**Product**
A robot vacuum cleaner that cleans floors by itself, without making a map. A consumer appliance brand sells it under its own name and has it made under contract.

**Who needs it and why**
- Households with pets and mostly hard floors, who want daily cleaning under furniture.
- Owners empty it and clear out hair themselves, without tools.

**Volume**
- 200,000 a year.

**Targets**
- Body at most 370 mm long and wide, soft bristles aside; it passes under furniture with 90 mm of clear height.
- At most 3.3 kg without dirt.
- Travels at 0.25 m/s or more.
- 700 Pa of suction.
- Runs 2.5 hours on a hard floor at normal suction, drawing 15 W on average.
- Holds 0.35 litre of dirt, up to 0.2 kg.
- At most 62 dB(A).
- Senses furniture that it touches from the front or either side.
- Doesn't drive off stairs.
- Survives a 100 N push of a hand on its top.

**Duty and environment**
- Four one-hour runs a week for three years.
- Dry rooms with hair and fine dust; hard floors and short-pile rugs.

**Must work with**
- The brand's 14.4 V battery system.
- Its dock: 19 V, 0.6 A, through two sprung contacts 68 mm apart, 56 mm behind the robot's nose. A full charge takes at most 6 hours.
- Its mains adapter, with a 5.5 x 2.1 mm barrel plug.
- Its infrared dock beams and remote control.

**Standards**
- IEC 60335-2-2 for the appliance, IEC 62133-2 for the battery.

**The maker**
- A contract maker of small plastic appliances, with line assembly by hand.
- Its toolroom needs at least 3 degrees of slope where mould halves slide shut on each other.
- Nothing may be filed or adjusted on the line.

# The design

**What the robot has to carry and push**

I plan for 2.9 kg empty and 3.1 kg with dirt, or 30.4 N. The hard cases are a full bin, a stalled brush, a stair edge at full speed and a hand on the lid.

**Decisions**

1. **A round body, 330 mm across and 78 mm high, with the wheel axle across its middle.** It can turn on the spot almost wherever it fits. A square-fronted body at the 370 mm limit would sweep 2 x 185 x √2 = 523 mm and jam between chair legs.

2. **The bin slides out at the rear.** A bin lifted out through the top would cut a hole about 123 mm wide in the deck that must take the hand's push. The dirt space under the filter is about 118 x 100 x 35.5 mm, or 0.42 litre. The fan stands beside the bin, on the left. Behind the bin, its 60 mm housing would leave 40 mm of chamber depth and 0.17 litre.

3. **A steel counterweight over the front caster.** Dirt behind the axle lifts the nose. I estimate 6.3 N on the caster when empty and 4.7 N when full. The 378 g bar supplies 0.378 x 9.81 x 113 / 105.5 = 4.0 N of that; without it, a full bin leaves 0.7 N. Moving the 210 g battery forward instead would take 0.378 x 113 / 0.21 = 203 mm, which is outside the body.

4. **Each wheel hangs on a sprung arm that is also its gearbox.** Fixed wheels would lose the floor whenever the belly rides up on an edge. The arm pivots on the motor's axis, is 55.4 mm long and swings 24 degrees, so the wheel drops 22.5 mm. Its spring presses the tyre down with about 7 N at the upper stop and 2 N at full drop, so grip is weak there. The wheel carries at least 11 N, so on a flat floor the arm rests on its upper stop.
   - Speed: 5,400 rpm / 64.5 = 84 rpm on a 68 mm tyre, or 0.30 m/s.
   - Torque: 2.3 mN·m x 64.5 x 0.7 = 0.10 N·m, which gives 5.9 N of push from both wheels.
   - Last gear stage at the 0.35 N·m peak: 0.35 / 0.0176 = 20 N on a 4.6 mm face of module 0.8. With a form factor of 0.3 that is 18 MPa, under half of the 40 MPa or so at which moist nylon yields.
   - The wheel overhangs its 686 ball bearing, which takes 12.8 x 22.4 / 14.4 = 20 N. A plain journal in the lid holds the axle's other end with 7 N.

5. **A driven roller between the wheels, and two side brushes.** The roller is 150 mm long and 42 mm over its bristles, which bend 1.5 mm on the floor. Two rubber blades reach 0.3 mm below floor level.
   - Roller: 9,300 / 8.12 = 1,145 rpm; 7 mN·m x 8.12 x 0.7 = 0.04 N·m. Its last gear runs in two ball bearings. At the 0.15 N·m peak its teeth carry 0.15 / 0.0072 = 21 N on a 4 mm face of module 0.6, or 29 MPa; how many stalls the nylon idler survives is to be tested.
   - Side brushes: 5,600 / 33.1 = 169 rpm; 1.2 mN·m x 33.1 x 0.75 = 0.03 N·m.
   - A guard with two finger latches frees the roller. The soft brush hubs click onto square pegs.

6. **A closed 44 mm impeller behind the filter.** At 14,000 rpm its rim moves at 32 m/s, and 1.2 x 32² gives an ideal 1,230 Pa. The target needs 57% of that. The fan motor is brushless because of its speed, and the fan's housing stands on rubber grommets against noise. Soft rubber lips seal the bin's inlet and outlet, so the bin slides in with little force.

7. **A floating bumper.** It moves 4 mm back and 3.2 mm to each side. Two pegs in V-shaped windows centre it, and two coil springs hold it out with 1.8 N together. One springy finger on each side closes a switch turned 30 degrees outward, so a side hit registers too. Infrared sensors behind the dark window see most obstacles first.

8. **Five downward sensors against stairs.** The nose sensor leads the trailing caster's contact by 35 mm. Braking at rated torque takes 0.3² / (2 x 1.9) = 24 mm, which leaves 11 mm for the electronics to react.

9. **Four 18650 cells under the main board.** They give 14.4 V x 3.0 Ah = 43.2 Wh. The power budget is fan 5, roller 4.5, wheels 3, side brushes 1.6 and logic 0.9 W: 15 W. With every motor stalled the pack gives up to 7.5 A, so it has an 8 A fuse and 10 A plugs. A rocker switch cuts all drives.

10. **A deck on six columns.** The deck is 2.5 mm thick, with ribs and a taped 2.5 mm top plate above. The columns share a hand's 100 N. The ribs end in front of the bin, so the deck's bending over it is still to be worked out.

**Making**

- *Moulded housings:* ABS for chassis, shell, wheel housings and covers; PC-ABS for bumper and top plate; clear PC for the bin. At this volume every plastic housing earns a mould. Main walls are 2 to 2.5 mm with 0.6 degrees of draft. Hooks, notches and seams that shut between mould halves slope at 3 degrees.
- *Gearboxes:* cases of glass-filled nylon, gears of acetal and plain nylon, and brass pinions turned and hobbed.
- *Moulded round inserts:* tyres on wheels, brush hubs on bristles, impeller on its brass hub, the roller's idle end on its steel pin.
- *Roller:* a sawn ABS extrusion with keyhole grooves for the pressed rubber blades, drilled for tufts.
- *Metal:* headed axles, caster stem and caster pin; coiled springs; a sawn and drilled counterweight; stamped, nickel-plated brass charging plates.
- *Sheet:* felt, foam, scraper, lenses and inlet flap are die-cut.
- *Bought:* motors, bearings, battery, switches, pleated filter, bristles, connectors, pins and screws.

**Cables**

- The main board has 21 sockets along its edges, and each plug belongs to one unit. Plugs are keyed, and the charging socket's has an empty third pole, so it can't change places with the roller's.
- The wheel cables hang free at the arms, so that they can follow the swing.

**Assembly**

1. Build gearboxes, fan, bumper switches and bin as units.
2. Fit charging plates, battery socket, caster, counterweight and drop sensors to the chassis.
3. Add side brush drives, wheel arms with housings and springs, roller unit and fan.
4. Add sensor bracket and main board; seat the plugs.
5. Slide in the bin, connect the shell's three plugs, and screw the shell on from below.
6. Fit bumper springs, bumper and its lower strip, then button and top plate.
7. Close the bottom; fit battery, roller, guard and side brushes.

The owner removes bin, filter, roller and side brushes by hand. The battery lies under its own cover with two screws.

**Check against the brief**

- Size: met; 333.5 mm long over the rubbing band and 330 mm wide, of 370; 78 mm high, of 90.
- Mass: met by estimate, 2.9 kg of 3.3.
- Speed: met, 0.30 m/s against 0.25.
- Suction: to be tested.
- Running time and 15 W: 43.2 / 15 = 2.9 hours when new, and 2.5 hours until the pack has lost 13% of its charge. To be tested; a pack aged beyond that will fall short. Three years take about 624 / 2.9 = 215 full charges and may cost it more; if the brand wants 2.5 hours to the end, the power must fall, as bigger cells would charge too slowly. Cells of 2.6 Ah would give 37.4 / 15 = 2.5 hours, but only in a new pack used to the end. The brand has yet to confirm that the 3.0 Ah pack fits its battery system.
- Dirt: met, 0.42 litre against 0.35; 0.2 kg is in the balance above.
- Noise: to be tested.
- Touch: front and both sides are covered; switching to be tested. The 4 mm of travel can't stop the robot from full speed, so an unseen obstacle gets a knock.
- Stairs: to be tested. Just after reversing, the caster points forward and the nose sensor's lead shrinks to 20 mm, so the robot must start slowly. Nothing looks down behind the axle, so it may back up only over floor that it has just crossed.
- 100 N on top: to be tested.
- Three years' duty: 4 x 52 x 3 = 624 hours in hair and fine dust, to be tested; the brushed motors are the likely limit, so their makers must state how long the brushes last.
- Rugs: to be tested. The guard clears the floor by 7.5 mm, but the soft arms of the brush hubs by less than 1 mm, so they meet a rug's edge first; if they catch, they must droop less. The roller doesn't float.
- Dock and adapter: met; the plates lie 68 mm apart and are 20 mm long, with their middles 56.5 mm behind the nose for the dock's 56, and the barrel socket fits. Beams and remote are to be tested.
- Charging: 3.0 / 0.6 = 5.0 hours plus the final taper; about 5.7 expected, which is close to the limit of 6 and to be tested. The electronics may take 0.9 / 19 = 0.05 A of the dock's 0.6 A; 3.0 / 0.55 = 5.5 hours plus the taper would be too long, so the sensors must sleep meanwhile.
- Tool-free emptying: met; a key frees the bin, and two finger latches its lid. Tool-free hair removal: met for roller and side brushes, missed for the caster, which doesn't come out; hair on its axle must be picked off in place. Before release, wheel and pin must click into the fork from below, so that they come out by hand; whether they hold over door sills is to be tested. Still to be worked out is a fork whose prongs are soft enough for that: the mould's side cores reach it only below its skirt, which ends 4 mm above the pin's axis, and prongs that short are stiff. The drive wheels stay on too; if tests show hair winding up behind them, they must come off by hand as well.
- Volume and the maker's limits: met; the repeated parts are moulded, formed or cut, and nothing is adjusted.
- Standards: to be tested.

One more trade-off: both wheels at their peak give 0.7 N·m, while a full robot's righting moment is about 0.5 N·m. The controller holds the two wheels together to 0.4 N·m, twice their rating, both in starts and when something blocks them, or the nose would lift. Whether that still takes the robot onto rugs is to be tested.

One change named above isn't in the model yet: the caster wheel that clicks out of its fork.

design.py (build123d, millimetres) builds the pieces and their assembly, and ends with product, the parts list, where each made piece names the folder of its shop programs. Part 1 of 4:

FILE: design.py
"""Round floor vacuum robot. The front is -y, the robot's left is +x, and the wheel axle lies over the origin."""

import math

from build123d import *


# Moulding
WALL, THIN, PLAY = 2.5, 2, 0.3
DRAFT, SHUT = 0.6, 3  # of walls, and of faces on which the halves of a mould shut
GATE_ROOM = 0.6  # depth of the relief that faces the vestige of a gate
LEAD_IN = 0.4
SIDES = (1, -1)  # left, right

# Screws: thread, pilot hole, clearance hole, head, boss
SMALL = dict(d=2.2, pilot=1.7, clear=2.4, head=4.2, boss=5)
MEDIUM = dict(d=2.6, pilot=2, clear=2.9, head=4.9, boss=6)
LARGE = dict(d=2.9, pilot=2.3, clear=3.2, head=5.5, boss=6.5)

# Body
BODY_R, HEIGHT = 165, 78
RIM_TOP, RIM_ROUND = 77, 2.5
PLATE_R = 154.5
SKIRT_Z = 23  # lower edge of the white shell
FLOOR_Z, FLOOR_TOP, COVER_Z = 10, 13, 8
COVER_SCREWS, COVER_CUP = [(s * x, y) for x, y in ((21, -136.5), (50, -34), (76, 92)) for s in SIDES], 8.4
COVER_PEG, COVER_PEG_Y = 8, 45  # locates the bottom cover and takes the sprue
RIB_T, RIB_TOP, RIB_XS, RIB_YS = 1.6, 22, (95, 117, 138), (45, 68, 92, 112)
FRONT_WALL_Z = 36  # the shell's wall behind the bumper
GROOVE_ANGLE, GROOVE_ARC = 47.5, 71  # the grooves that core its rim: their middles from the rear, and their length
BOWL_R, BOWL_ROUND = 164.5, 8
DECK_TOP = RIM_TOP - WALL - PLAY
DECK_Z = DECK_TOP - WALL
PLATE_Z = HEIGHT - WALL
COLUMNS = [(s * x, y) for x, y in ((71, -56), (148, 32), (79, 124)) for s in SIDES]
COLUMN_TOP = 61
PLATE_PEGS = [(s * x, y) for x, y in ((60, -100), (100, 60)) for s in SIDES]

# Bumper
BUMPER_Z, STRIP_Z = 21, 13
BUMPER_END, SHELL_START = 9.5, 14  # the seam at each side
BUMP, BUMP_SIDE = 4, 3.2  # it floats: travel to the rear and to each side
WINDOW_Z, WINDOW_TOP, WINDOW_END = 33.5, 57.5, -8.5
WINDOW_LIP = 2
BAND_R, BAND_SHIFT, BAND_TOP = 164.5, 4, 31  # rubbing band, fading out toward the sides
LEDGE_R, LEDGE_Y = 158.6, 1.3  # what the bumper slides on
LEDGE_Z = STRIP_Z + WALL + PLAY
LEDGE_TOP = LEDGE_Z + WALL + 0.2
DISH_R, DISH_Y = 157, 9  # front half of the chassis
STRIP_SCREW_R, STRIP_SCREW_ANGLES, STRIP_SEAT = 161, (32, -32, 68, -68), 19
STRIP_BOSS_D, STRIP_BOSS_TOP = 7, 32
RUNNERS = [(0, -151), (146, -40), (-146, -40)]  # inner ends of the ribs by which the bumper stands on the ledge
KEEPER, KEEPER_D, KEEPER_FLANK = (148, -27), 5, 35  # pegs of the strip in closed windows, whose V centres the bumper
FINGER_X, FINGER_W, FINGER_REST, FINGER_LAND = 7.5, 7, 10.7, 0.35  # springy fingers of the strip, from the holes of their switches
SPRING_X, SPRING_Y, SPRING_Z = 30, -158, 26
RETURN_D, RETURN_WIRE, RETURN_FITTED, RETURN_FREE = 6, 0.4, 15.5, 21

# Vent on the left, switch panel on the right
VENT_ANGLE, VENT_W, VENT_Z, VENT_TOP = 31, 72, 26, 52
VENT_SLOTS, VENT_PITCH, VENT_SLOT_H = 5, 4.8, 2.8
PANEL_W, PANEL_R = 60, 157
ROCKER_U, JACK_U = -10, 15

# Start button and bin release
BUTTON_Y, BUTTON_D, BUTTON_TRAVEL = -98, 22, 1.2
BUTTON_FLANGE_Z = DECK_TOP + 0.6
BUTTON_BOARD, BUTTON_BOARD_TOP, BUTTON_SCREW_X, BUTTON_PADS = (38, 26), 68.5, 15.5, (9, 10.8)
KEY_W, KEY_Y, KEY_TOP = 60, 148, 77.5
KEY_Z, KEY_TRAVEL, KEY_PINS = 65, 3, [(16, 155), (-16, 155)]
HOOK_W, HOOK_Y, HOOK_T, HOOK_PLAY = 16, 143.1, 4.2, 0.2
KEY_PLAY, KEY_LUG = 0.15, (8, 3)

# Gear trains: module, teeth of pinion and wheel, profile shift
WHEEL_TRAIN = [(0.5, 10, 44, 0.4), (0.6, 13, 52, 0.3), (0.8, 12, 44, 0.3)]
BRUSH_TRAIN = [(0.5, 10, 64, 0.4), (0.5, 12, 62, 0.3)]
ROLLER_TRAIN = [WHEEL_TRAIN[0], (0.6, 13, 35, 0.3), (0.6, 35, 24, -0.3)]
THINNING = 0.05  # of each tooth, for backlash


def shafts(train):
    """Distance of each shaft of a train from the motor's."""
    return [sum(m * (a + b) / 2 for m, a, b, _ in train[:k]) for k in range(len(train) + 1)]


WHEEL_SHAFTS, BRUSH_SHAFTS, ROLLER_SHAFTS = shafts(WHEEL_TRAIN), shafts(BRUSH_TRAIN), shafts(ROLLER_TRAIN)

# All gearboxes, measured from the motor's face
CASE_WALL, CASE_PAD, CASE_RIM = 1.8, 3, 12.8
CASE_TOP = CASE_RIM + CASE_WALL
LOW_GEARS, HIGH_GEARS, GEAR_WEB = (3.2, 7.8), (8.5, 12.5), 1.6
GEAR_PIN_D, GEAR_PIN_L, GEAR_PIN_Z = 2, 14, 1
GEAR_GATE_R, AXLE_GATE_R = 1.7, 4.25  # of the pin gates on the gears' ends
PINION_Z, PINION_L, PINION_PRESS = 3, 5, 0.02
MOTOR_SCREW_L, MOTOR_SEAT = 4, 2.5  # the screws enter the cans by 1.5, as frames 370 and 500 allow

# Motors: can, centring boss, shaft, and thread, spacing and free depth of the two screws
WHEEL_MOTOR = dict(d=24.4, length=31, boss=6.2, shaft=2, thread=3, holes=17, deep=2)  # frame 370
BRUSH_MOTOR = dict(d=32, length=19.5, boss=6.2, shaft=2, thread=2.5, holes=17, deep=2)  # frame 500
ROLLER_MOTOR = dict(d=27.7, length=47, boss=10, shaft=2.3, thread=2.5, holes=16, deep=2.5)  # frame 395
FAN_MOTOR = dict(d=36, length=22, boss=7, shaft=2, thread=2.5, holes=17, deep=4)
MOTOR_TABS, PITCHES = 18, {2.5: 0.45, 3: 0.5}

# Wheel modules
WHEEL_D, WHEEL_W, WHEEL_RIM_D, LUGS = 68, 15, 58, 16
AXLE_Z = WHEEL_D / 2
ARM_X, ARM_L = 121, WHEEL_SHAFTS[-1]
ARM_SWING = 24
ARM_SHAPE = [(0, 15), (ARM_L, 21.5)]
ARM_EARS = [(8, 18), (8, -18), (ARM_L + 23.2, 0)]
LEVER_R, LEVER_T, EYE_R = 29, 3, 3.2
JOURNAL_D, TRUNNION_D = 28.4, 8
AXLE_D, AXLE_HEX, AXLE_KNURL, AXLE_PILOT, AXLE_ENDS = 6, 7, 5, 4, (-13, 15)
BEARING_D, BEARING_W, BEARING_Z = 13, 5, -3  # 686
ENCODER_D, ENCODER_GAP, ENCODER_MOUTH, MAGNET_GAP = 24, 1.5, 15.5, 4.5
ENCODER_LEAN = ARM_SWING  # forward, so that its plug stands upright when the wheel hangs
WELL_X, WELL_Y = (103.5, 138), (-71.5, 37)
HOOD_TOP = 58
HOOD_SCREWS = [(98.5, 30), (143, 20), (122, -76.5)]
LIFT_SWITCH = (113.5, -40.1)
HOOD_GUIDES, GUIDE_D = [(135.5, -70.5), (128, -68.6)], 3  # pegs that keep the leads off the lever
ANCHOR_Y = -3
ARM_SPRING_D, ARM_SPRING_WIRE, ARM_SPRING_FREE = 6.5, 0.8, 32

# Side brushes
BRUSH_X, BRUSH_Y, BRUSH_R = 98, -98, 81
BRUSH_ANGLES = (-48, 53)
BRUSH_ARM_R, BRUSH_ARM_Z, BRUSH_DROOP = 24, 6.7, 7  # off the floor, the tips of the bristles hang 5 below it
TUFT_ROOT, TUFT_TIP, TUFT_LANDS, TUFT_PRESS = 4.4, 11, 40, 0.2
BRUSH_TURN = 15  # of the gearbox about the brush
BRUSH_SHAPE = [(0, 15), (BRUSH_SHAFTS[1], 19), (BRUSH_SHAFTS[2], 19)]
BRUSH_EARS, BRUSH_LUGS = [(28, 20.7), (28, -20.7)], [(7, 21), (7, -21)]
BRUSH_FACE = LEDGE_TOP + CASE_TOP  # height of the motor's face
BRUSH_SHAFT_D, BRUSH_PEG, BRUSH_PEG_Z, BRUSH_HUB_TOP, BRUSH_BARB = 7, 4.6, 5.4, 9.6, (0.5, 3)
BRUSH_SPIGOT, BRUSH_THRUST, BRUSH_NECK_GAP = 3.4, 1.3, 0.4  # upper bearing of the shaft and the floor of its bore

# Roller
ROLLER_D, BLADE_D, ROLLER_L = 42, 39.6, 150  # over the bristles, over the blades
ROLLER_BITE = 1.5  # the floor bends the bristles by so much; they are drawn straight
ROLLER_Z = ROLLER_D / 2 - ROLLER_BITE
TUBE_D, TUBE_BORE, PLUG_FLANGE, PLUG_L = 20, 6.4, 2, 7
BEAD_D, BEAD_R, BLADE_NECK, BLADE_PLAY = 3.2, 7, 1.6, 0.2
TUFT_TWIST, TUFTS, TUFT_PITCH, TUFT_D, TUFT_DEEP, TUFT_GRIP = 60, 13, 11, 3, 4.5, 0.02
ROLLER_PEG, ROLLER_PIN, ROLLER_PIN_SEAT, FELT_T = 4.4, 3, 5.5, 2
TUNNEL_R, TUNNEL_X = ROLLER_D / 2 + 1, (-77, 91)
THROAT_W, THROAT_Z, THROAT_TOP, THROAT_END = 104, 25, 40, 27.9
TUNNEL_SCREWS = [(30, -28), (-30, -28), (73, 28), (-73, 28)]
TUNNEL_GUIDES = [(-50, 0.3), (-50, 16.8), (60, 6), (60, 14)]  # pegs on each side of the leads that cross it
ROLLER_LEAN = 42  # of the gear train, from upright toward the front
ROLLER_SHAPE = [(0, 15), (ROLLER_SHAFTS[1], 15), (ROLLER_SHAFTS[2], 14), (ROLLER_SHAFTS[3], 10.2)]
ROLLER_EARS = [(16, 16.7), (16, -16.7)]
HUB_BEARING, LID_BEARING = (16, 8, 5), (9, 4, 4)  # 688 and 684: outside, bore, width
END_WALL_HOLE, END_WALL_TOP = 8.6, 57
CAP_X, CAP_T = ROLLER_L / 2 + FELT_T, 6
GUARD_Y, GUARD_HOOKS, GUARD_HOOK_Y, GUARD_CATCH_Z, GUARD_BARB = 25.5, (63, -63), 26.7, 22, 0.9
LATCH_W, LATCH_Y, LATCH_TOP = 8, 30, 24.3  # the guard's two finger latches
MOUTH_Y, SCRAPER_H, SCRAPER_BITE = (-19.3, 20.4), 11, 0.3
SEAL_T, SEAL_GAP = 3, 2.1  # foam gaskets, free and fitted
LIP_T = 0.85
THROAT_SEAL_T, THROAT_SEAL_W, FAN_SEAL_T, FAN_SEAL_W, FAN_SEAL_GAP = 5.2, 6, 4, 4, 3.5  # lip seals of 40 Shore A, whose lips the bin bends by 0.5 to 0.7

# Bin
BAY_X, BAY_Y, BAY_GROOVE = 61.6, 32.7, 6
BIN_X, BIN_R, BIN_TOP, BIN_BACK = 61.3, 161, 68.5, 135.5
BIN_LEDGE, BIN_UPPER_WALL, BIN_COVER_X = 51, 1.6, BIN_X + 0.9
BIN_SCREWS, BIN_POST_TOP = [(42, 146), (-42, 146)], 60
OUTLET_W, OUTLET_Z, OUTLET_TOP = 40, 56, 65
FILTER, FILTER_Y = (90, 70, 7), 85
BIN_TRAVEL = 260  # until its lid can swing right over
LID_HINGE_Y, LID_PIN_X, LID_OPEN = 29.6, 40, 271.1  # open, the lid hangs against the bin's front
LID_LUG_X, LID_LUG_D, LID_LUG_BORE, LID_KNUCKLE_BORE = 48, 4.4, GEAR_PIN_D + 0.05, GEAR_PIN_D + 0.15
LID_LATCH_X, LID_LATCH_Y, LID_BARB, LID_WINDOW, LID_TAIL = 58, (140.2, 146.2), 0.7, 1.9, (52, 148.2)  # latches at the rear corners, under the edges of the shelf
LID_SEAL_Z = BIN_TOP - SEAL_T
GRIP_W, GRIP_TOP = 56, 40  # the arch for the fingers, under the key
FLAP_T = 0.05

# Fan
FAN_X, FAN_Y, FAN_Z = 101, 76, 37
IMPELLER_D, IMPELLER_EYE, IMPELLER_BLADES = 44, 22, 10
IMPELLER_Z, IMPELLER_TOP = 4.6, 12
IMPELLER_HUB_D, IMPELLER_BORE, IMPELLER_HUB_Z, IMPELLER_HUB_L = 4.5, 2.03, 2.6, 7
VOLUTE_R, VOLUTE_CENTRE, VOLUTE_H = 28, (-2.2, -2.7), 15
FAN_MOUNTS = [(-25, -31), (37, -31), (-6, 36)]
FAN_SOCKET, FAN_SOCKET_Z = (10, 4, 5), -9.5
GROMMET_D, GROMMET_WAIST, SLEEVE_D, SLEEVE_FLANGE = 9, 6.5, 4, 0.5

# Caster, battery and charging plates
CASTER_Y, CASTER_D, CASTER_W, CASTER_TRAIL = -113, 22, 12, 7.5
FORK_D, FORK_RIM, FORK_ROOF, FORK_TOP, SOCKET_TOP = 40, 15, 24, 30, 50
STEM_D, STEM_TOP, STEM_HEAD, CLIP_GROOVE = 4, SOCKET_TOP + 2.8, (7, 1.3), (3.2, SOCKET_TOP + 0.35, SOCKET_TOP + 1)
WEIGHT, WEIGHT_Z, WEIGHT_HOLE, WEIGHT_SCREW_X = (100, 25, 20), 33, 10, 45.5  # over the caster, against a full bin behind the axle
CASTER_PIN_D, CASTER_PIN_L, CASTER_PIN_HEAD = 3, 18.6, (5, 1)
PACK, PACK_Y = (68, 37, 37), -66.5  # four 18650 cells, two by two
PACK_BAY, PACK_ROOF, PACK_SCREW_X = (69.2, 38.6), 51.1, 42
NICHE, NICHE_TOP, PACK_SOCKET_Y = (20, 17), 28, -35.5  # where the pack is plugged in
CONTACT, CONTACT_T, CONTACT_TAB, CONTACT_ROUND = (15, 20), 0.46, 6, 1.5
CONTACT_X, CONTACT_Y, CONTACT_Z, CONTACT_PAD = 34, -112, 8.6, (17, 24)

# Boards, sensors and switches
MAIN_BOARD, MAIN_Y, MAIN_Z, MAIN_T = (126, 66), -79, 59, 1.6
MAIN_SCREWS = [(55, -55), (-55, -55), (38, -94), (-38, -94)]
SMALL_T = 1.2
SENSOR_BOARD, SENSOR_PAIR, SENSOR_HOLE, SENSOR_PADS = (26, 9), 3.6, -10, 9.5
DROP_SENSORS = [(66, -124, 26), (-66, -124, 154), (146.7, -3, 90), (-146.7, -3, 90), (0, -140.8, 0)]  # the last one leads the caster's contact by 35
DROP_CUP, DROP_TOP = (14, 8), 21
EYE_ANGLES, EYE_RADIUS, EYE_Z = (24, -24, 47, -47), 146, 47
BEACON_W, BEACON_R, BEACON_X, BEACON_PADS = 44, 140, 12.5, (-17.2, -19.7)  # the board in the nose, with two receivers for the dock's beams
WALL_EYE = (144, -28)
BRACKET_Z, BRACKET_R, BRACKET_ARC, BRACKET_SCREWS = AXLE_Z, (136, 154), 108, [(39, -135), (-39, -135)]
SWITCH, SWITCH_HOLES, SWITCH_TAGS = (19.8, 10, 6.4), 9.5, 7.5  # subminiature microswitch
SWITCH_PIVOT, SWITCH_LEVER, SWITCH_SWING = (-7.5, -6.9), 14.5, 18  # its hinge lever, whose end trips it 8.8 +- 0.8 from the holes and bottoms at 7.6
BUMP_SWITCH, BUMP_SWITCH_TURN, BUMP_LEVER = (59, -133.3), 30, 12.4  # each looks to its own side; the finger holds its lever at that angle

# JST side-entry connectors: pitch, width beyond the end poles, height, depth of socket and of plug
CONNECTORS = {"PH": (2, 3.9, 4.8, 7.6, 5.4), "XH": (2.5, 4.9, 6.1, 7.6, 5.4), "VH": (3.96, 3.9, 8.5, 15.4, 9), "ZE": (1.5, 4.5, 5.8, 7.5, 5.4)}  # 2 A, 3 A, 10 A and 2 A a contact
PLUG_BACK = 1.5
VH_PINS, VH_HOLE = 13.45, 1.7  # from the mouth of a VH header to its pins, and their holes
CORE_D, POWER_D, RIBBON_BEND = 1.1, 2.2, 6  # a signal wire, a wire of 1 mm2, and the bends of three signal wires side by side

# Sockets of the main board: the way that the mouth faces, place along that edge, series, poles
SOCKETS = {
    "roller": (90, -16, "XH", 2),
    "jack": (90, -6.25, "XH", 3),  # one pole is empty, so that it and the roller's plug can't change places
    "battery": (90, 7, "VH", 3),
    "rocker": (90, 21, "VH", 2),
    "fan": (90, 33, "PH", 4),
    "button": (90, 45, "ZE", 5),  # a series of its own, which takes no wheel's plug
    "left wheel": (0, -67, "PH", 5),
    "right wheel": (180, -67, "PH", 5),
    "left housing": (0, -81.5, "PH", 6),
    "right housing": (180, -81.5, "PH", 6),
    "left side drop": (0, -94, "PH", 3),
    "right side drop": (180, -94, "PH", 3),
    "left brush": (0, -102.5, "PH", 2),
    "right brush": (180, -102.5, "PH", 2),
    "beacon": (-90, -11, "PH", 6),
    "plates": (-90, 1, "PH", 2),
    "nose drop": (-90, 11, "PH", 3),
    "left eyes": (-90, 29, "PH", 8),
    "right eyes": (-90, -29, "PH", 8),
    "left drop": (-90, 47, "PH", 3),
    "right drop": (-90, -47, "PH", 3),
}


# Sketches


def polar(r, angle, x=0, y=0):
    return x + r * math.cos(math.radians(angle)), y + r * math.sin(math.radians(angle))


def disc(d, *spots):
    with BuildSketch() as s:
        with Locations(*spots or [(0, 0)]):
            Circle(d / 2)
    return s.sketch


def pad(w, h, *spots, r=0):
    """Rectangles about their middles."""
    with BuildSketch() as s:
        with Locations(*spots or [(0, 0)]):
            RectangleRounded(w, h, r) if r else Rectangle(w, h)
    return s.sketch


def span(x0, x1, y0, y1, r=0):
    """A rectangle between its sides."""
    return pad(abs(x1 - x0), abs(y1 - y0), ((x0 + x1) / 2, (y0 + y1) / 2), r=r)


def outline(*corners):
    area = sum(a[0] * b[1] - a[1] * b[0] for a, b in zip(corners, corners[1:] + corners[:1]))
    with BuildSketch() as s:
        Polygon(*(corners if area > 0 else corners[::-1]), align=None)
    return s.sketch


def hull(circles, inset=0):
    """The outline round a row of circles (x, r)."""
    with BuildSketch() as s:
        for (x0, r0), (x1, r1) in zip(circles, circles[1:]):
            turn = math.degrees(math.acos((r0 - r1) / (x1 - x0)))
            a, b, c, d = polar(r0 - inset, turn, x0), polar(r0 - inset, -turn, x0), polar(r1 - inset, -turn, x1), polar(r1 - inset, turn, x1)
            with BuildLine():
                ThreePointArc(a, (x0 - r0 + inset, 0), b)
                Line(b, c)
                ThreePointArc(c, (x1 + r1 - inset, 0), d)
                Line(d, a)
            make_face()
    return s.sketch


def teeth(module, count, shift, turn=0):
    """Involute teeth of 20 degrees, the first on +x."""
    pitch, alpha = module * count / 2, math.radians(20)
    base, root, tip = pitch * math.cos(alpha), pitch - module * (1.25 - shift), pitch + module * (1 + shift)
    involute = lambda a: math.tan(a) - a
    thick = module * (math.pi / 2 + 2 * shift * math.tan(alpha)) - THINNING
    half = lambda r: math.degrees(thick / 2 / pitch + involute(alpha) - involute(math.acos(min(base / r, 1))))
    foot, step = base if base > root + 0.1 else root, 360 / count
    edges = []
    for k in range(count):
        a = turn + k * step
        for way in SIDES:
            edges.append(Edge.make_three_point_arc(*(polar(r, a + way * half(r)) for r in (foot, (foot + tip) / 2, tip))))
            if foot > root:
                edges.append(Edge.make_line(polar(root, a + way * half(foot)), polar(foot, a + way * half(foot))))
        edges.append(Edge.make_three_point_arc(*(polar(tip, a + way * half(tip)) for way in (-1, 0, 1))))
        edges.append(Edge.make_three_point_arc(polar(root, a + half(foot)), polar(root, a + step / 2), polar(root, a + step - half(foot))))
    return Face(Wire(edges))


def pinion_teeth(stage):
    return teeth(stage[0], stage[1], stage[3])


def wheel_teeth(stage):
    """A gap faces the pinion, on -x."""
    return teeth(stage[0], stage[2], -stage[3], 180 + 180 / stage[2])


# Features

CUT = Mode.SUBTRACT
ALONG_X, ALONG_Y = Plane.YZ, Plane.XZ.rotated((0, 0, 180))  # sketches in (y, z) and (-x, z)


def drafted(sketch, z0, z1, lean=DRAFT, on=Plane.XY):
    """The sketch, true to size at z0, extruded to z1 and narrowing on the way."""
    neutral = Plane(on.offset(z0).origin, z_dir=on.z_dir * math.copysign(1, z1 - z0))
    solids = [Solid.extrude(on.offset(z0) * face, on.z_dir * (z1 - z0)) for face in sketch.faces()]
    sides = lambda solid: [f for f in solid.faces() if abs(f.normal_at().dot(on.z_dir)) < 0.5]
    return Part([solid.draft(sides(solid), neutral, lean) if lean else solid for solid in solids])


def revolved(profile, spots=((0, 0),), on=Plane.XY, arc=360, start=0):
    """A profile of (r, z) or (r, z, corner radius), revolved about z at each spot."""
    section = outline(*(c[:2] for c in profile))
    for r, z, radius in (c for c in profile if len(c) > 2):
        section = section.faces()[0].fillet_2d(radius, [section.vertices().sort_by_distance((r, z))[0]])
    solid = Solid.revolve(Plane.XZ.rotated((0, 0, start)) * section.faces()[0], arc, Axis.Z)
    return Part([on.location * Pos(*spot) * solid for spot in spots])


def level(shape, z):
    """Its edges that lie at this height."""
    return shape.edges().filter_by(lambda edge: all(abs((edge @ t).Z - z) < 1e-4 for t in (0, 0.4, 1)))


def rounded(shape, z, radius):
    """The shape, with its edges at this height rounded."""
    return Part([solid.fillet(radius, level(solid, z)) for solid in shape.solids()])


def footed(shape, z, radius, way=1):
    """Walls or ribs that stand on a floor at this height, or hang from it, with a fillet round their roots."""
    floor = drafted(pad(4 * BODY_R, 4 * BODY_R), z, z - way * WALL, 0)
    both = (floor + shape).solid()
    return Part() + (both.fillet(radius, level(both, z).filter_by(lambda edge: edge.length < 4 * BODY_R - 1)) - floor)


def prism(sketch, z0, z1, mode=Mode.ADD, lean=DRAFT, on=Plane.XY):
    add(drafted(sketch, z0, z1, lean, on), mode=mode)


def turned(profile, spots=((0, 0),), mode=Mode.ADD, **how):
    add(revolved(profile, spots, **how), mode=mode)


def peg(d, z0, z1, spots=((0, 0),), lean=DRAFT, on=Plane.XY, tip=LEAD_IN):
    """A pin or boss from its root z0 to its chamfered tip z1, where it is d across."""
    way, root = math.copysign(1, z1 - z0), d / 2 + abs(z1 - z0) * math.tan(math.radians(lean))
    turned([(0, z0), (root, z0), *([(d / 2, z1 - way * tip)] if tip else []), (d / 2 - tip, z1), (0, z1)], spots, on=on)


def bore(d, z0, z1, spots=((0, 0),), lean=0, on=Plane.XY, mouth=LEAD_IN):
    """A hole from its chamfered mouth z0 to its floor z1, where it is d across."""
    way, wide = math.copysign(1, z1 - z0), d / 2 + abs(z1 - z0) * math.tan(math.radians(lean))
    turned([(0, z0), (wide + mouth, z0), *([(wide, z0 + way * mouth)] if mouth else []), (d / 2, z1), (0, z1)], spots, CUT, on=on)


def hole(d, z0, z1, spots=((0, 0),), on=Plane.XY):
    bore(d, z0, z1, spots, on=on, mouth=0)


def post(d, floor, top, spots=((0, 0),), root=1):
    """A boss that is d across at its top, with a fillet to the floor that it stands on."""
    r, under = d / 2 + lean_in(abs(top - floor)), floor - math.copysign(0.5, top - floor)
    turned([(0, under), (r + root + 0.1, under), (r + root + 0.1, floor), (r, floor, root), (d / 2, top), (0, top)], spots)


def tall_boss(spots, top, depth=8, screw=MEDIUM):
    """A screw boss on the chassis floor, cored from below."""
    post(MEDIUM["boss"] + 1.5, FLOOR_TOP, top, spots)
    bore(screw["pilot"], top, top - depth, spots)
    bore(4, FLOOR_Z, top - depth - 1.5, spots, DRAFT, mouth=0)


def column(spots, screw, bottom, top):
    """A hollow column whose screw goes in from below."""
    post(screw["head"] + 4.5, FLOOR_TOP, top, spots)
    bore(screw["head"] + 1, bottom, top - THIN, spots, DRAFT, mouth=0)
    hole(screw["clear"], top - THIN, top, spots)


def lean_in(height):
    return height * math.tan(math.radians(DRAFT))


def skin_r(z):
    return BODY_R - lean_in(z - BUMPER_Z)


def skin(z0, z1, inset=0, edge=0):
    """The round body between two heights."""
    return revolved([(0, z0), (skin_r(z0) - inset, z0), (skin_r(z1) - inset, z1, *[edge] * bool(edge)), (0, z1)], start=90 * (-1) ** (z0 >= SKIRT_Z))


def seam_ridge(y, z0, z):
    """Half the width, at height z, of the core that shuts across the ends of a half ring from their lower outer corners."""
    return math.sqrt(skin_r(z0) ** 2 - y**2) - 0.1 - (z - z0) * math.tan(math.radians(SHUT))


def seam_draft(y, way, z0, z1):
    """Drafts the ends of a half ring, which lies on that side of y, both ways from the slanted parting"""
    x, wide = seam_ridge(y, z0, z0), 2 * WALL
    back = y + way * wide * lean_in(1) / math.tan(math.radians(SHUT))
    for end, top in ((x - wide, z1), (x + wide, HEIGHT)):
        facet = Solid.extrude(Plane.XY.offset(z0) * outline((x, y), (end, back), (end, y - way), (x, y - way)).face(), (seam_ridge(y, z0, top) - x, 0, top - z0))
        add([facet, facet.mirror(Plane.YZ)], mode=CUT)


def ahead(y):
    return span(-200, 200, -200, y)


def behind(y):
    return span(-200, 200, y, 200)


def radial(angle):
    """The upright plane whose normal points outward at that angle; its origin is on the floor."""
    return Plane((0, 0, 0), (*polar(1, angle + 90), 0), (*polar(1, angle), 0))


def flat(plane, spot):
    return tuple(plane.from_local_coords((*spot, 0)))[:2]


def socket_frame(name):
    """The middle of a socket's mouth on the main board; x points out of it."""
    way, place = SOCKETS[name][:2]
    x, y = polar(1, way)
    spot = (place, MAIN_Y + y * MAIN_BOARD[1] / 2) if way % 180 else (x * MAIN_BOARD[0] / 2, place)
    return Plane((*spot, MAIN_Z + MAIN_T), (x, y, 0), (0, 0, 1))


def mirrored(spots):
    return [(s * x, y) for s in SIDES for x, y in spots]


# Frames of the units: x along the gear train, z along the motor shaft
ARM_FRAMES = [Plane((s * ARM_X, -ARM_L, AXLE_Z), (0, 1, 0), (s, 0, 0)) for s in SIDES]
ENCODER_FRAMES = [Plane(f.offset(-WHEEL_MOTOR["length"] - ENCODER_GAP).origin, (0, *polar(-s, ENCODER_LEAN)), (-s, 0, 0)) for s, f in zip(SIDES, ARM_FRAMES)]
ENCODER_SOCKETS = [Plane(f.from_local_coords((0, ENCODER_MOUTH, SMALL_T)), f.y_dir, f.z_dir) for f in ENCODER_FRAMES]
BRUSH_WAYS = [Vector(s * polar(1, -BRUSH_TURN)[0], polar(1, -BRUSH_TURN)[1]) for s in SIDES]
BRUSH_FRAMES = [Plane(Vector(s * BRUSH_X, BRUSH_Y, BRUSH_FACE) - way * BRUSH_SHAFTS[-1], way, (0, 0, -1)) for s, way in zip(SIDES, BRUSH_WAYS)]
BRUSH_STEPS = [-wheel / pinion for _, pinion, wheel, _ in BRUSH_TRAIN]
BRUSH_SHAFT_TURNS = [-s * BRUSH_TURN - angle for s, angle in zip(SIDES, BRUSH_ANGLES)]
ROLLER_WAY = Vector(0, *polar(1, ROLLER_LEAN - 90))
ROLLER_FRAME = Plane(Vector(TUNNEL_X[0] - THIN, 0, ROLLER_Z) - ROLLER_WAY * ROLLER_SHAFTS[-1], ROLLER_WAY, (-1, 0, 0))
FAN_FRAME = Plane((FAN_X, FAN_Y, FAN_Z))
THROAT_MID, OUTLET_MID = (THROAT_Z + THROAT_TOP) / 2, (OUTLET_Z + OUTLET_TOP) / 2
FAN_MOUTH_X = BIN_X + lean_in(OUTLET_MID - FLOOR_TOP) + FAN_SEAL_GAP
FLAP_FRAME = Plane((0, BAY_Y + WALL - lean_in(THROAT_MID - FLOOR_TOP - WALL), THROAT_MID), (-1, 0, 0), (0, *polar(1, DRAFT)))
VENT_FRAME, PANEL_FRAME = radial(VENT_ANGLE), radial(180 - VENT_ANGLE)
DROP_FRAMES = [Plane((x, y, DROP_TOP + SMALL_T), (*polar(1, turn), 0), (0, 0, -1)) for x, y, turn in DROP_SENSORS]
EYE_FRAMES = [radial(a - 90).shift_origin((0, 0, EYE_Z)).offset(EYE_RADIUS) for a in EYE_ANGLES]
EYE_FRAMES += [Plane((s * WALL_EYE[0], WALL_EYE[1], EYE_Z), (0, -1, 0), (s, 0, 0)) for s in SIDES]
BEACON_FRAME = radial(-90).shift_origin((0, 0, EYE_Z)).offset(BEACON_R)
STRIP_SCREWS = [polar(STRIP_SCREW_R, a - 90) for a in STRIP_SCREW_ANGLES]
DROP_SCREWS = [flat(f, (SENSOR_HOLE, 0)) for f in DROP_FRAMES]
BRUSH_SCREWS = [flat(f, lug) for f in BRUSH_FRAMES for lug in BRUSH_LUGS]
FAN_SCREWS = [flat(FAN_FRAME, spot) for spot in FAN_MOUNTS]
PACK_SCREWS = [(s * PACK_SCREW_X, PACK_Y) for s in SIDES]
BUTTON_SCREWS = [(s * BUTTON_SCREW_X, BUTTON_Y) for s in SIDES]
WEIGHT_SCREWS = mirrored([(WEIGHT_SCREW_X, CASTER_Y)])
BUMP_WAY = polar(-1, BUMP_SWITCH_TURN)
BUMP_FRAMES = [Plane((s * BUMP_SWITCH[0], BUMP_SWITCH[1], BRACKET_Z - SWITCH[2] / 2), (s * BUMP_WAY[0], BUMP_WAY[1], 0), (0, 0, -s)) for s in SIDES]
LIFT_FRAMES = [Plane((s * LIFT_SWITCH[0], LIFT_SWITCH[1], HOOD_TOP + SWITCH[2] / 2), (s, 0, 0), (0, 0, s)) for s in SIDES]
BUMP_SCREWS = [flat(f, (s * SWITCH_HOLES / 2, 0)) for f in BUMP_FRAMES for s in SIDES]
FINGER_PLANS = [Plane(Vector(f.origin.X, f.origin.Y, 0) + f.x_dir * FINGER_X, -f.y_dir, (0, 0, 1)) for f in BUMP_FRAMES]  # x looks outward
PACK_SOCKET = Plane((SOCKETS["battery"][1], PACK_SOCKET_Y + CONNECTORS["VH"][2] / 2, NICHE_TOP - 3), (0, 0, -1), (0, -1, 0))
EYE_SPOT = polar(3.5, ARM_SWING / 2, *polar(LEVER_R, 90 + ARM_SWING / 2))  # the spring's eye on the arm
ARM_SPRING_X, ARM_SPRING_Z = ARM_X + CASE_RIM - THIN / 2, AXLE_Z + EYE_SPOT[1]
ARM_SPRING_Y = EYE_SPOT[0] - ARM_L + EYE_R
ARM_SPRING_FITTED = round(ANCHOR_Y - EYE_R - ARM_SPRING_Y, 1)


# Body


def well(side, grow=0):
    return span(side * (WELL_X[0] - grow), side * (WELL_X[1] + grow), WELL_Y[0] - grow, WELL_Y[1] + grow, r=2 + grow)


def plug_niche(grow=0):
    x, half = PACK_SOCKET.origin.X, NICHE[0] / 2 + grow
    return span(x - half, x + half, PACK_Y, PACK_Y + PACK_BAY[1] / 2 + NICHE[1] + grow, r=1 + grow)


def pack_opening(grow=0):
    ears = pad(2 * (PACK_SCREW_X + 5 + grow), 16 + 2 * grow, (0, PACK_Y), r=4 + grow)
    return pad(PACK_BAY[0] + 4 + 2 * grow, PACK_BAY[1] + 4 + 2 * grow, (0, PACK_Y), r=4 + grow) + ears + plug_niche(2 + grow)


def spring_tongue(y0, y1):
    """Flat spigots that enter the bumper springs, from y0 to y1."""
    way, half = math.copysign(1, y1 - y0), 2.2
    shape = outline((y0 - way, SPRING_Z - half), (y1 - way, SPRING_Z - half), (y1, SPRING_Z - 1), (y1, SPRING_Z + 1), (y1 - way, SPRING_Z + half), (y0 - way, SPRING_Z + half))
    add([drafted(shape, s * SPRING_X - 0.8, s * SPRING_X + 0.8, 0, ALONG_X) for s in SIDES])


def wheel_opening(side):
    return span(side * (WELL_X[0] + 0.5), side * (WELL_X[1] - 0.2), -ARM_L - 4, WELL_Y[1] - 1, r=2)


def drop_windows(grow):
    return Sketch() + [Pos(x, y) * Rot(0, 0, turn) * pad(DROP_CUP[0] + grow, DROP_CUP[1] + grow, r=1.6) for x, y, turn in DROP_SENSORS]


def floor_ribs():
    across = [span(s * (BAY_X + 1), s * 170, y - RIB_T / 2, y + RIB_T / 2) for s in SIDES for y in (*RIB_YS, COLUMNS[-1][1])]
    along = [span(s * x - RIB_T / 2, s * x + RIB_T / 2, RIB_YS[0], COLUMNS[-1][1]) for s in SIDES for x in RIB_XS]
    ties = [span(-72, WELL_X[0] - 1, COVER_SCREWS[2][1] - RIB_T / 2, COVER_SCREWS[2][1] + RIB_T / 2), pad(2 * MAIN_SCREWS[2][0], RIB_T, (0, MAIN_SCREWS[2][1] - 2))]
    ties += [pad(RIB_T, 12, (x, COVER_SCREWS[2][1] - 6)) for x in (-28, -14, 28)] + [pad(36, RIB_T, (s * 54, MAIN_SCREWS[0][1])) for s in SIDES]
    return Sketch() + across + along + ties - disc(FAN_MOTOR["d"] + 4, (FAN_X, FAN_Y))


def front_outline(inset=0):
    """Ledge, deck and front wall stand back from the bumper by its travel."""
    return disc(2 * (LEDGE_R - inset), (0, LEDGE_Y))


def keeper_pads(inward, front, rear):
    """From the rim to so far inside the keeper pegs."""
    return Sketch() + [span(s * (KEEPER[0] - inward), s * 170, KEEPER[1] - front, KEEPER[1] + rear, r=1) for s in SIDES]


def keeper_windows():
    r, slope = KEEPER_D / 2, math.radians(KEEPER_FLANK)
    half, tip, rear = r + BUMP_SIDE, -r / math.cos(slope), r + BUMP + 0.7
    window = outline((0, tip), (half, tip + half * math.tan(slope)), (half, rear), (-half, rear), (-half, tip + half * math.tan(slope)))
    return Sketch() + [Pos(*spot) * window for spot in mirrored([KEEPER])]


def guard_latches(grow=0):
    return pad(LATCH_W + 2 * grow, LATCH_Y - TUNNEL_R + grow, *((x, -(LATCH_Y + TUNNEL_R + grow) / 2) for x in GUARD_HOOKS))


def bowl_end():
    """What lies ahead of the rear bowl, over the ledge."""
    return drafted(ahead(SHELL_START), LEDGE_Z, SKIRT_Z, -SHUT)


def bay_mouth(front):
    """The notch in the bowl's rim through which the bin slides."""
    return drafted(span(-BAY_X, BAY_X, front, 200), FLOOR_TOP, SKIRT_Z, -SHUT)


def bay_groove():
    """The vestige of the bin's sprue runs in it."""
    return drafted(span(-BAY_GROOVE / 2, BAY_GROOVE / 2, FILTER_Y - BAY_GROOVE, 200, r=2), FLOOR_TOP - GATE_ROOM, FLOOR_TOP, -SHUT)


def make_chassis():
    with BuildPart() as p:
        # rear bowl, and front dish with its ramp for thresholds, hollowed
        low_r = BOWL_R - lean_in(SKIRT_Z - FLOOR_Z)
        turned([(0, FLOOR_Z), (low_r, FLOOR_Z, BOWL_ROUND), (BOWL_R, SKIRT_Z), (0, SKIRT_Z)], start=-90)
        prism(ahead(SHELL_START), FLOOR_Z, LEDGE_Z, CUT, lean=0)
        add(bowl_end(), mode=CUT)
        prism(front_outline() & ahead(SHELL_START + 1), LEDGE_TOP, LEDGE_Z, lean=0)
        dish = revolved([(0, FLOOR_Z), (DISH_R - 2, FLOOR_Z), (DISH_R - 0.05, STRIP_Z), (DISH_R, LEDGE_Z), (0, LEDGE_Z)], [(0, DISH_Y)], start=90)
        add(dish & drafted(ahead(SHELL_START + 1), FLOOR_Z, LEDGE_Z, 0))
        hollow = revolved([(0, FLOOR_TOP), (low_r - WALL, FLOOR_TOP, BOWL_ROUND - WALL), (BOWL_R - WALL, SKIRT_Z), (0, SKIRT_Z)], start=-90)
        add(hollow & drafted(behind(SHELL_START + WALL), SKIRT_Z, FLOOR_Z), mode=CUT)
        tray = drafted(disc(2 * (DISH_R - WALL), (0, DISH_Y)), SKIRT_Z, FLOOR_TOP)
        add(rounded(tray, FLOOR_TOP, WALL / 2) & drafted(ahead(SHELL_START + 4), SKIRT_Z, FLOOR_TOP), mode=CUT)
        inside = revolved([(0, FLOOR_Z + 1), (157.5, FLOOR_Z + 1), (162.4, 16), (162.4, SKIRT_Z - 1), (162, SKIRT_Z), (161.4, DECK_Z), (0, DECK_Z)], start=-90)

        # bin bay, open to the rear, with notches for throat and fan; ribs
        bay = span(-BAY_X, BAY_X, BAY_Y, 200, r=3)
        add(footed(drafted(span(-BAY_X - 3, BAY_X + 3, BAY_Y - 3, 190, r=5), FLOOR_Z + 1, DECK_Z), FLOOR_TOP, WALL / 2) & inside)
        add(drafted(floor_ribs(), RIB_TOP, FLOOR_TOP - 1, -DRAFT) & inside)
        add(rounded(drafted(bay, FLOOR_TOP, DECK_Z, -DRAFT), FLOOR_TOP, WALL / 2), mode=CUT)
        add([bay_mouth(150.3), bay_groove()], mode=CUT)
        prism(pad(THROAT_W + 2 * THROAT_SEAL_W + 1, 20, (0, THROAT_END)), THROAT_Z - THROAT_SEAL_W - 0.5, DECK_Z, CUT, -DRAFT)
        prism(pad(10, OUTLET_W + 2 * FAN_SEAL_W + 1, (BAY_X, FAN_Y)), OUTLET_Z - FAN_SEAL_W - 0.5, DECK_Z, CUT, -DRAFT)
        centring = outline((157.5, FLOOR_Z + 1), (163, 18), (163, SKIRT_Z), (162.2, SKIRT_Z), (162.1, 25), (161, 27), (158, 27))
        add([drafted(centring, -0.75, 0.75, 0, radial(angle - 90)) for angle in (8, 58, 122, 172)])

        # wheel wells with the lower halves of the pivots
        walls = footed(drafted(well(1, THIN) + well(-1, THIN), AXLE_Z, FLOOR_TOP - 1, -DRAFT), FLOOR_TOP, THIN / 2) - drafted(well(1) + well(-1), AXLE_Z, FLOOR_TOP - 1)
        add(walls & Part() + [drafted(disc(2 * DISH_R - 2, (0, DISH_Y)), FLOOR_Z, LEDGE_Z + 1, 0), drafted(ahead(60), LEDGE_Z + 1, AXLE_Z, 0)])
        prism(wheel_opening(1) + wheel_opening(-1), FLOOR_Z, FLOOR_TOP + 1, CUT)
        pivot_seats()

        # roller opening and the catches of its guard
        hooks = lambda shift: [(x, GUARD_HOOK_Y + shift) for x in GUARD_HOOKS]
        prism(pad(9, THIN, *hooks(1.1)), FLOOR_TOP, GUARD_CATCH_Z)
        mouth = span(*TUNNEL_X, -TUNNEL_R, TUNNEL_R) + span(TUNNEL_X[0] - 20, 0, -16, 11, r=2) + pad(7, 3, *hooks(-1.4))
        prism(mouth + guard_latches(0.2) + disc(MEDIUM["clear"], *TUNNEL_SCREWS), FLOOR_TOP, FLOOR_Z, CUT, -DRAFT)

        # battery bay and the niche of its plug, open below
        prism(pack_opening(WALL), FLOOR_TOP - 1, FLOOR_Z + THIN + WALL)
        box = drafted(pad(PACK_BAY[0] + 2 * WALL, PACK_BAY[1] + 2 * WALL, (0, PACK_Y), r=3.5), FLOOR_TOP, PACK_ROOF + WALL)
        add(footed(rounded(box, PACK_ROOF + WALL, 3), FLOOR_Z + THIN + WALL, WALL / 2))
        prism(plug_niche(WALL), FLOOR_TOP, NICHE_TOP + WALL)
        peg(MEDIUM["boss"], FLOOR_TOP, 20.5, PACK_SCREWS, tip=0)
        prism(pack_opening(0.2), FLOOR_Z, FLOOR_Z + THIN, CUT, 0)
        square, cornered = (drafted(pad(*PACK_BAY, (0, PACK_Y), r=r), FLOOR_Z + THIN, PACK_ROOF) for r in (0, 1))
        add(rounded(square, PACK_ROOF, WALL / 2) & cornered, mode=CUT)
        bore(MEDIUM["pilot"], FLOOR_Z + THIN, 19, PACK_SCREWS)
        prism(plug_niche(), FLOOR_Z + THIN, NICHE_TOP, CUT)
        prism(pad(*(size + 0.2 for size in connector_size("VH", 3)), (PACK_SOCKET.origin.X, PACK_SOCKET_Y)), NICHE_TOP, NICHE_TOP + WALL, CUT, 0)

        # caster well and socket, slots of the charging plates
        caster = [(0, CASTER_Y)]
        outer, inner, roof = FORK_D / 2 + 3, FORK_D / 2 + 0.7, FORK_TOP + WALL
        add(footed(revolved([(0, FLOOR_TOP), (outer + lean_in(roof - FLOOR_TOP), FLOOR_TOP), (outer, roof, 1.5 * WALL), (0, roof)], caster), FLOOR_TOP, WALL / 2))
        peg(STEM_D + 4.5, FORK_TOP, SOCKET_TOP, caster)
        rim = inner + lean_in(FORK_TOP - FLOOR_Z)
        turned([(0, FLOOR_Z), (rim + LEAD_IN, FLOOR_Z), (rim, FLOOR_Z + LEAD_IN), (inner, FORK_TOP, WALL / 2), (0, FORK_TOP)], caster, CUT)
        bore(STEM_D + 0.2, FORK_TOP, SOCKET_TOP, caster)
        prism(pad(*CONTACT_PAD, *mirrored([(CONTACT_X, CONTACT_Y)]), r=2), FLOOR_Z, CONTACT_Z)
        prism(pad(CONTACT_TAB + 0.6, 1.4, *mirrored([(CONTACT_X, CONTACT_Y + s * (CONTACT[1] / 2 - 0.2)) for s in SIDES])), CONTACT_Z, FLOOR_TOP, CUT)

        # seats of the brush drives and drop sensors
        prism(disc(16, *mirrored([(BRUSH_X, BRUSH_Y)])) + drop_windows(PLAY + 0.1), FLOOR_Z, FLOOR_TOP, CUT)
        prism(drop_windows(PLAY + 0.1), FLOOR_TOP, FLOOR_TOP + WALL, CUT, -DRAFT)
        peg(MEDIUM["boss"], FLOOR_TOP - 1, LEDGE_TOP, BRUSH_SCREWS, tip=0)
        bore(MEDIUM["pilot"], LEDGE_TOP, FLOOR_Z + 1.5, BRUSH_SCREWS)
        peg(SMALL["boss"], FLOOR_TOP - 1, DROP_TOP - THIN, DROP_SCREWS, tip=0)
        bore(SMALL["pilot"], DROP_TOP - THIN, FLOOR_Z + 1.8, DROP_SCREWS)

        # posts of shell, main board, wheel housings, sensor bracket, fan and counterweight; seats of the bottom cover
        column(COLUMNS, LARGE, FLOOR_Z, COLUMN_TOP)
        tall_boss(MAIN_SCREWS, MAIN_Z)
        tall_boss(mirrored(HOOD_SCREWS) + BRACKET_SCREWS, AXLE_Z)
        tall_boss(FAN_SCREWS, FAN_Z - THIN)
        tall_boss(WEIGHT_SCREWS, WEIGHT_Z, 13, LARGE)
        turned([(0, FLOOR_TOP - 1), (6.6, FLOOR_TOP - 1), (6.5, FLOOR_TOP + THIN), (3.1, FLOOR_TOP + THIN), (3, RIB_TOP), (0, RIB_TOP)], COVER_SCREWS)
        peg(COVER_PEG, FLOOR_Z, CONTACT_Z, [(0, COVER_PEG_Y)])
        bore(COVER_CUP + 0.4, FLOOR_Z, FLOOR_TOP, COVER_SCREWS, DRAFT)
        bore(MEDIUM["pilot"], FLOOR_TOP, RIB_TOP - 1.8, COVER_SCREWS)

        # bumper: spring seats, notches for its bosses and fingers, and the raised windows of its keepers
        seat_y = SPRING_Y + RETURN_FITTED
        prism(pad(THIN, 8, *mirrored([(SPRING_X, seat_y + 4 + lean_in(8))])), SPRING_Z + 5, FLOOR_TOP - 1, lean=-DRAFT)
        spring_tongue(seat_y, seat_y - 4)
        room = STRIP_BOSS_D + 2 * (BUMP_SIDE + PLAY)
        notches = pad(room, 26, *((x, y - 4.8) for x, y in STRIP_SCREWS), r=2) + pad(room + 2, 24, *(flat(plan, (FINGER_REST + 4.5, -2 * s)) for s, plan in zip(SIDES, FINGER_PLANS)), r=2)
        prism(notches - disc(2 * DISH_R, (0, DISH_Y)), LEDGE_Z, LEDGE_TOP, CUT, 0)
        prism(keeper_pads(8.5, 6, 10) & disc(2 * DISH_R - 5, (0, DISH_Y)), LEDGE_TOP, FLOOR_TOP - 1, lean=-DRAFT)
        prism(keeper_pads(6.6, 4, 8), LEDGE_Z, FLOOR_Z, CUT, -DRAFT)
        prism(keeper_windows(), LEDGE_Z, LEDGE_TOP, CUT, 0)
    return p.part


def make_bottom_cover():
    with BuildPart() as p:
        prism(disc(2 * DISH_R - 4, (0, DISH_Y)) & disc(2 * DISH_R - 2), FLOOR_Z, COVER_Z, lean=40)
        openings = [wheel_opening(s) for s in SIDES] + [pack_opening(0.4), drop_windows(1), disc(FORK_D + 2.4, (0, CASTER_Y)), disc(23, *mirrored([(BRUSH_X, BRUSH_Y)]))]
        openings += [guard_outline(PLAY), pad(CONTACT_PAD[0] + 0.6, CONTACT_PAD[1] + 0.6, *mirrored([(CONTACT_X, CONTACT_Y)]), r=2.3), disc(MEDIUM["head"] + 1, *TUNNEL_SCREWS)]
        openings.append(pad(DROP_CUP[0] + 1, 10, (0, DROP_SENSORS[-1][1] - 5)))
        openings.append(pad(2 * GATE_ROOM, 8, (guard_outline().bounding_box().max.X, 0)))  # clears the guard's gate
        prism(Sketch() + openings + disc(COVER_PEG + 2 * PLAY, (0, COVER_PEG_Y)), FLOOR_Z, COVER_Z, CUT, 0)
        peg(COVER_CUP, FLOOR_Z, FLOOR_TOP, COVER_SCREWS)
        bore(MEDIUM["head"] + 0.5, COVER_Z, FLOOR_TOP - THIN, COVER_SCREWS, DRAFT)
        hole(MEDIUM["clear"], FLOOR_TOP - THIN, FLOOR_TOP, COVER_SCREWS)
    return p.part


def pivot_seats(sides=SIDES):
    seats = ((JOURNAL_D, WELL_X[0] - 1), (TRUNNION_D, WELL_X[1] + 1))
    add([drafted(disc(d + 0.4, (-ARM_L, AXLE_Z)), s * (x - 1.5), s * (x + 1.5), 0, ALONG_X) for s in sides for d, x in seats], mode=CUT)


def key_outline(grow=0):
    return span(-KEY_W / 2 - grow, KEY_W / 2 + grow, KEY_Y - grow, 190, r=5 + grow)


def side_opening(width, grow=0):
    return pad(width + 2 * grow, VENT_TOP - VENT_Z + 2 * grow, (0, (VENT_Z + VENT_TOP) / 2), r=2.5 + grow)


def skirt_window(width, side):  # the opening of vent or switch panel runs along x, for its slide
    inner, half = skin_r(VENT_TOP) - WALL, width / 2 + 0.2
    y0, y1 = (polar(r, VENT_ANGLE + way * math.degrees(math.asin(half / r)))[1] for r, way in ((inner, -1), (BODY_R, 1)))
    return drafted(span(y0, y1, VENT_Z - 0.2, VENT_TOP + 0.2, r=2.6), side * 110, side * 200, 0, ALONG_X)


def bin_opening():
    return drafted(span(-BIN_X - 0.8, BIN_X + 0.8, 140, 190), DECK_Z, SKIRT_Z, -DRAFT)

def make_upper_shell():
    with BuildPart() as p:
        # rear skirt and rim, deck, front wall with its notches for the sensors, and the tongues behind the bumper seams
        add(skin(SKIRT_Z, RIM_TOP, edge=RIM_ROUND))
        prism(ahead(SHELL_START), SKIRT_Z, DECK_Z, CUT, 0)
        prism(ahead(SHELL_START), DECK_Z, RIM_TOP, CUT, -DRAFT)
        add(skin(SKIRT_Z, DECK_Z, WALL), mode=CUT)
        seam_draft(SHELL_START, 1, SKIRT_Z, DECK_Z)
        turned([(0, DECK_TOP), (PLATE_R + 0.5, DECK_TOP, 0.5), (PLATE_R + 0.5, RIM_TOP), (0, RIM_TOP)], mode=CUT, start=90)
        groove = [(PLATE_R + 3, DECK_Z), (skin_r(DECK_Z) - WALL, DECK_Z), (skin_r(DECK_Z) - WALL - 0.5, RIM_TOP - WALL, WALL / 2), (PLATE_R + 3.3, RIM_TOP - WALL, WALL / 2)]
        for s in SIDES:  # under the rim, from the seam to just short of the key
            turned(groove, mode=CUT, start=90 - s * GROOVE_ANGLE - GROOVE_ARC / 2, arc=GROOVE_ARC)
        prism(front_outline() & ahead(SHELL_START + 1), DECK_Z, DECK_TOP, lean=0)
        front_wall = drafted((front_outline() - front_outline(WALL)) & ahead(SHELL_START - 6), DECK_Z, FRONT_WALL_Z)
        add([front_wall, footed(front_wall, DECK_Z, WALL / 2, -1) & drafted(front_outline(WALL / 2), DECK_Z, DECK_Z - WALL, 0)])
        add([drafted(pad(12, 18, (11.5, 0)), FRONT_WALL_Z, EYE_Z + 7, on=Plane((f.origin.X, f.origin.Y, 0), f.z_dir, (0, 0, 1))) for f in EYE_FRAMES], mode=CUT)
        prism(pad(BEACON_W + 4, 14, (0, LEDGE_Y - LEDGE_R)), FRONT_WALL_Z, EYE_Z + 7, CUT)
        prism(pad(12, 14, *mirrored([(WELL_X[1] + 1.5, WELL_Y[0])])), FRONT_WALL_Z, HOOD_TOP + 1, CUT)  # for the corners of the wheel housings
        for s in SIDES:
            prism(outline((s * 156.7, 5), (s * 157.9, 5), (s * 157.9, SHELL_START + 1.2), (s * 162.8, SHELL_START + 1.2), (s * 162.8, SHELL_START + 2.5), (s * 156.7, SHELL_START + 2.5)), SKIRT_Z, DECK_Z + 1, lean=-DRAFT)

        # openings for bin, release key, vent, switch panel and button
        add(bin_opening(), mode=CUT)
        prism(key_outline(0.4), DECK_Z, RIM_TOP, CUT, -DRAFT)
        prism(span(-HOOK_W / 2 - 1, HOOK_W / 2 + 1, HOOK_Y - HOOK_T - 2 * HOOK_PLAY, HOOK_Y + HOOK_PLAY), DECK_Z, DECK_TOP, CUT, 0)
        add([skirt_window(VENT_W, 1), skirt_window(PANEL_W, -1)], mode=CUT)
        hole(BUTTON_D + 4, DECK_TOP, BUTTON_FLANGE_Z - BUTTON_TRAVEL, [(0, BUTTON_Y)])
        bore(BUTTON_D + 0.5, BUTTON_FLANGE_Z - BUTTON_TRAVEL, DECK_Z, [(0, BUTTON_Y)], mouth=0.3)
        bore(3.6, DECK_TOP, DECK_Z, PLATE_PEGS)

        # wall in front of the bin, stiffening ribs, fingers over the sensor boards
        wall_y = LID_HINGE_Y - LID_LUG_D / 2 - 1.4
        wall = drafted(pad(THROAT_W + 2 * THROAT_SEAL_W - 1, 1.8, (0, wall_y)), DECK_Z, THROAT_TOP + THROAT_SEAL_W + 0.5)
        ribs = drafted(pad(196, 1.5, (0, 12), (0, -8)) + pad(1.5, 60, (0, -1), (48, -1), (-48, -1)) & span(-100, 100, -8.75, wall_y), DECK_Z, DECK_Z - 3, 0)
        add(footed(wall + ribs, DECK_Z, WALL / 4, -1))
        for f in (*EYE_FRAMES, BEACON_FRAME):
            middle = f.from_local_coords((0, 0, SMALL_T / 2))
            prism(pad(7, 1.7), 0, DECK_Z - EYE_Z - SENSOR_BOARD[1] / 2 - 0.2, on=Plane((middle.X, middle.Y, DECK_Z), f.z_dir, (0, 0, -1)))

        # screw bosses
        peg(LARGE["boss"], DECK_Z, COLUMN_TOP, COLUMNS, tip=0)
        bore(LARGE["pilot"], COLUMN_TOP, DECK_Z, COLUMNS)
        peg(SMALL["boss"], DECK_Z, BUTTON_BOARD_TOP, BUTTON_SCREWS, tip=0)
        bore(SMALL["pilot"], BUTTON_BOARD_TOP, DECK_TOP, BUTTON_SCREWS)
    return p.part


def make_top_plate():
    with BuildPart() as p:
        turned([(0, PLATE_Z), (PLATE_R - 2.4, PLATE_Z), (PLATE_R - 2, DECK_TOP), (PLATE_R, DECK_TOP), (PLATE_R, HEIGHT - 1.5), (PLATE_R - WALL, HEIGHT), (0, HEIGHT)], start=90)
        for r in (40, 72, 128):  # lands for the tape
            prism(disc(2 * r + 1.5) - disc(2 * r - 1.5), PLATE_Z, DECK_TOP, lean=0)
        peg(3, PLATE_Z, DECK_Z, PLATE_PEGS, lean=0)
        prism(key_outline(0.4), DECK_TOP, HEIGHT, CUT, -DRAFT)
        bore(BUTTON_D + 0.5, HEIGHT, PLATE_Z, [(0, BUTTON_Y)], mouth=1)
        hole(BUTTON_D + 4, PLATE_Z, PLATE_Z + 0.5 + PLAY, [(0, BUTTON_Y)])
    return p.part


def make_button():
    with BuildPart() as p:
        r, stop = BUTTON_D / 2, BUTTON_FLANGE_Z
        turned([(0, HEIGHT), (r, HEIGHT, 0.6), (r, PLATE_Z + 0.5), (r + 1.5, PLATE_Z + 0.5), (r + 1.5, stop), (r, stop), (r - 0.1, DECK_Z + 1), (r - 1.4, DECK_Z + 1), (r - 1.6, HEIGHT - 1.8), (0, HEIGHT - 1.8)])
        peg(3, HEIGHT - 1, BUTTON_BOARD_TOP + 5)
    return p.part


def window_band(inset0, inset1, margin):
    """A band between two depths of the skin, so far inside the window's outline."""
    z0, z1 = WINDOW_Z + margin, WINDOW_TOP - margin
    ring = revolved([(skin_r(z0) - inset0, z0), (skin_r(z0) - inset1, z0), (skin_r(z1) - inset1, z1), (skin_r(z1) - inset0, z1)], start=180, arc=180)
    return ring & drafted(ahead(WINDOW_END - margin), z0 - 1, z1 + 1, 0)


def make_bumper():
    with BuildPart() as p:
        # half ring with its top flange and rubbing band
        add(skin(BUMPER_Z, RIM_TOP, edge=RIM_ROUND))
        turned([(0, BUMPER_Z), (BAND_R, BUMPER_Z), (BAND_R - 0.15, BAND_TOP, 0.8), (0, BAND_TOP)], [(0, -BAND_SHIFT)], start=90)
        add(skin(BUMPER_Z, RIM_TOP - WALL, WALL), mode=CUT)
        turned([(0, BUMPER_Z), (BAND_R - WALL, BUMPER_Z), (BAND_R - WALL - 0.1, BAND_TOP - WALL), (0, BAND_TOP - WALL)], [(0, -BAND_SHIFT)], CUT, start=90)
        bore(2 * (PLATE_R + BUMP_SIDE + 0.5), RIM_TOP, RIM_TOP - WALL, [(0, BUMP_SIDE - BUMP)], mouth=0.6)
        prism(behind(BUMPER_END), BUMPER_Z, RIM_TOP - WALL, CUT, 0)
        prism(behind(BUMPER_END), RIM_TOP - WALL, RIM_TOP, CUT, -DRAFT)
        seam_draft(BUMPER_END, -1, BUMPER_Z, RIM_TOP - WALL)

        # window and its rebate
        add(window_band(WALL / 2, -1, 0), mode=CUT)
        add(window_band(4, -1, WINDOW_LIP), mode=CUT)

        # bosses for the strip, spring seats and runners
        wall = Part() + [skin(BUMPER_Z, STRIP_BOSS_TOP, 1), drafted(disc(2 * BAND_R - 2, (0, -BAND_SHIFT)), BUMPER_Z, BAND_TOP - 1, 0)]
        webs = [pad(1.6, 12, (x, y - 7)) for x, y in STRIP_SCREWS] + [pad(THIN, 12, (s * SPRING_X, SPRING_Y - 6)) for s in SIDES]
        add(drafted(Sketch() + webs, STRIP_BOSS_TOP, BUMPER_Z) & wall)
        peg(SMALL["boss"], STRIP_BOSS_TOP, BUMPER_Z, STRIP_SCREWS, tip=0)
        bore(SMALL["pilot"], BUMPER_Z, STRIP_BOSS_TOP - 1.5, STRIP_SCREWS)
        spring_tongue(SPRING_Y, SPRING_Y + 4)
        runners = Sketch() + [span(x, 2 * x, y - THIN / 2, y + THIN / 2) if x else span(-THIN / 2, THIN / 2, y, 2 * y) for x, y in RUNNERS]
        add(drafted(runners, STRIP_BOSS_TOP, LEDGE_TOP + 0.1) & wall + drafted(disc(2 * (BODY_R - WALL - 0.6)), BUMPER_Z, LEDGE_TOP, 0))
    return p.part


def make_window():
    with BuildPart() as p:
        add(window_band(WALL / 2, 0, 0.2))
        add(window_band(WALL, WALL / 4, WINDOW_LIP + PLAY))
    return p.part
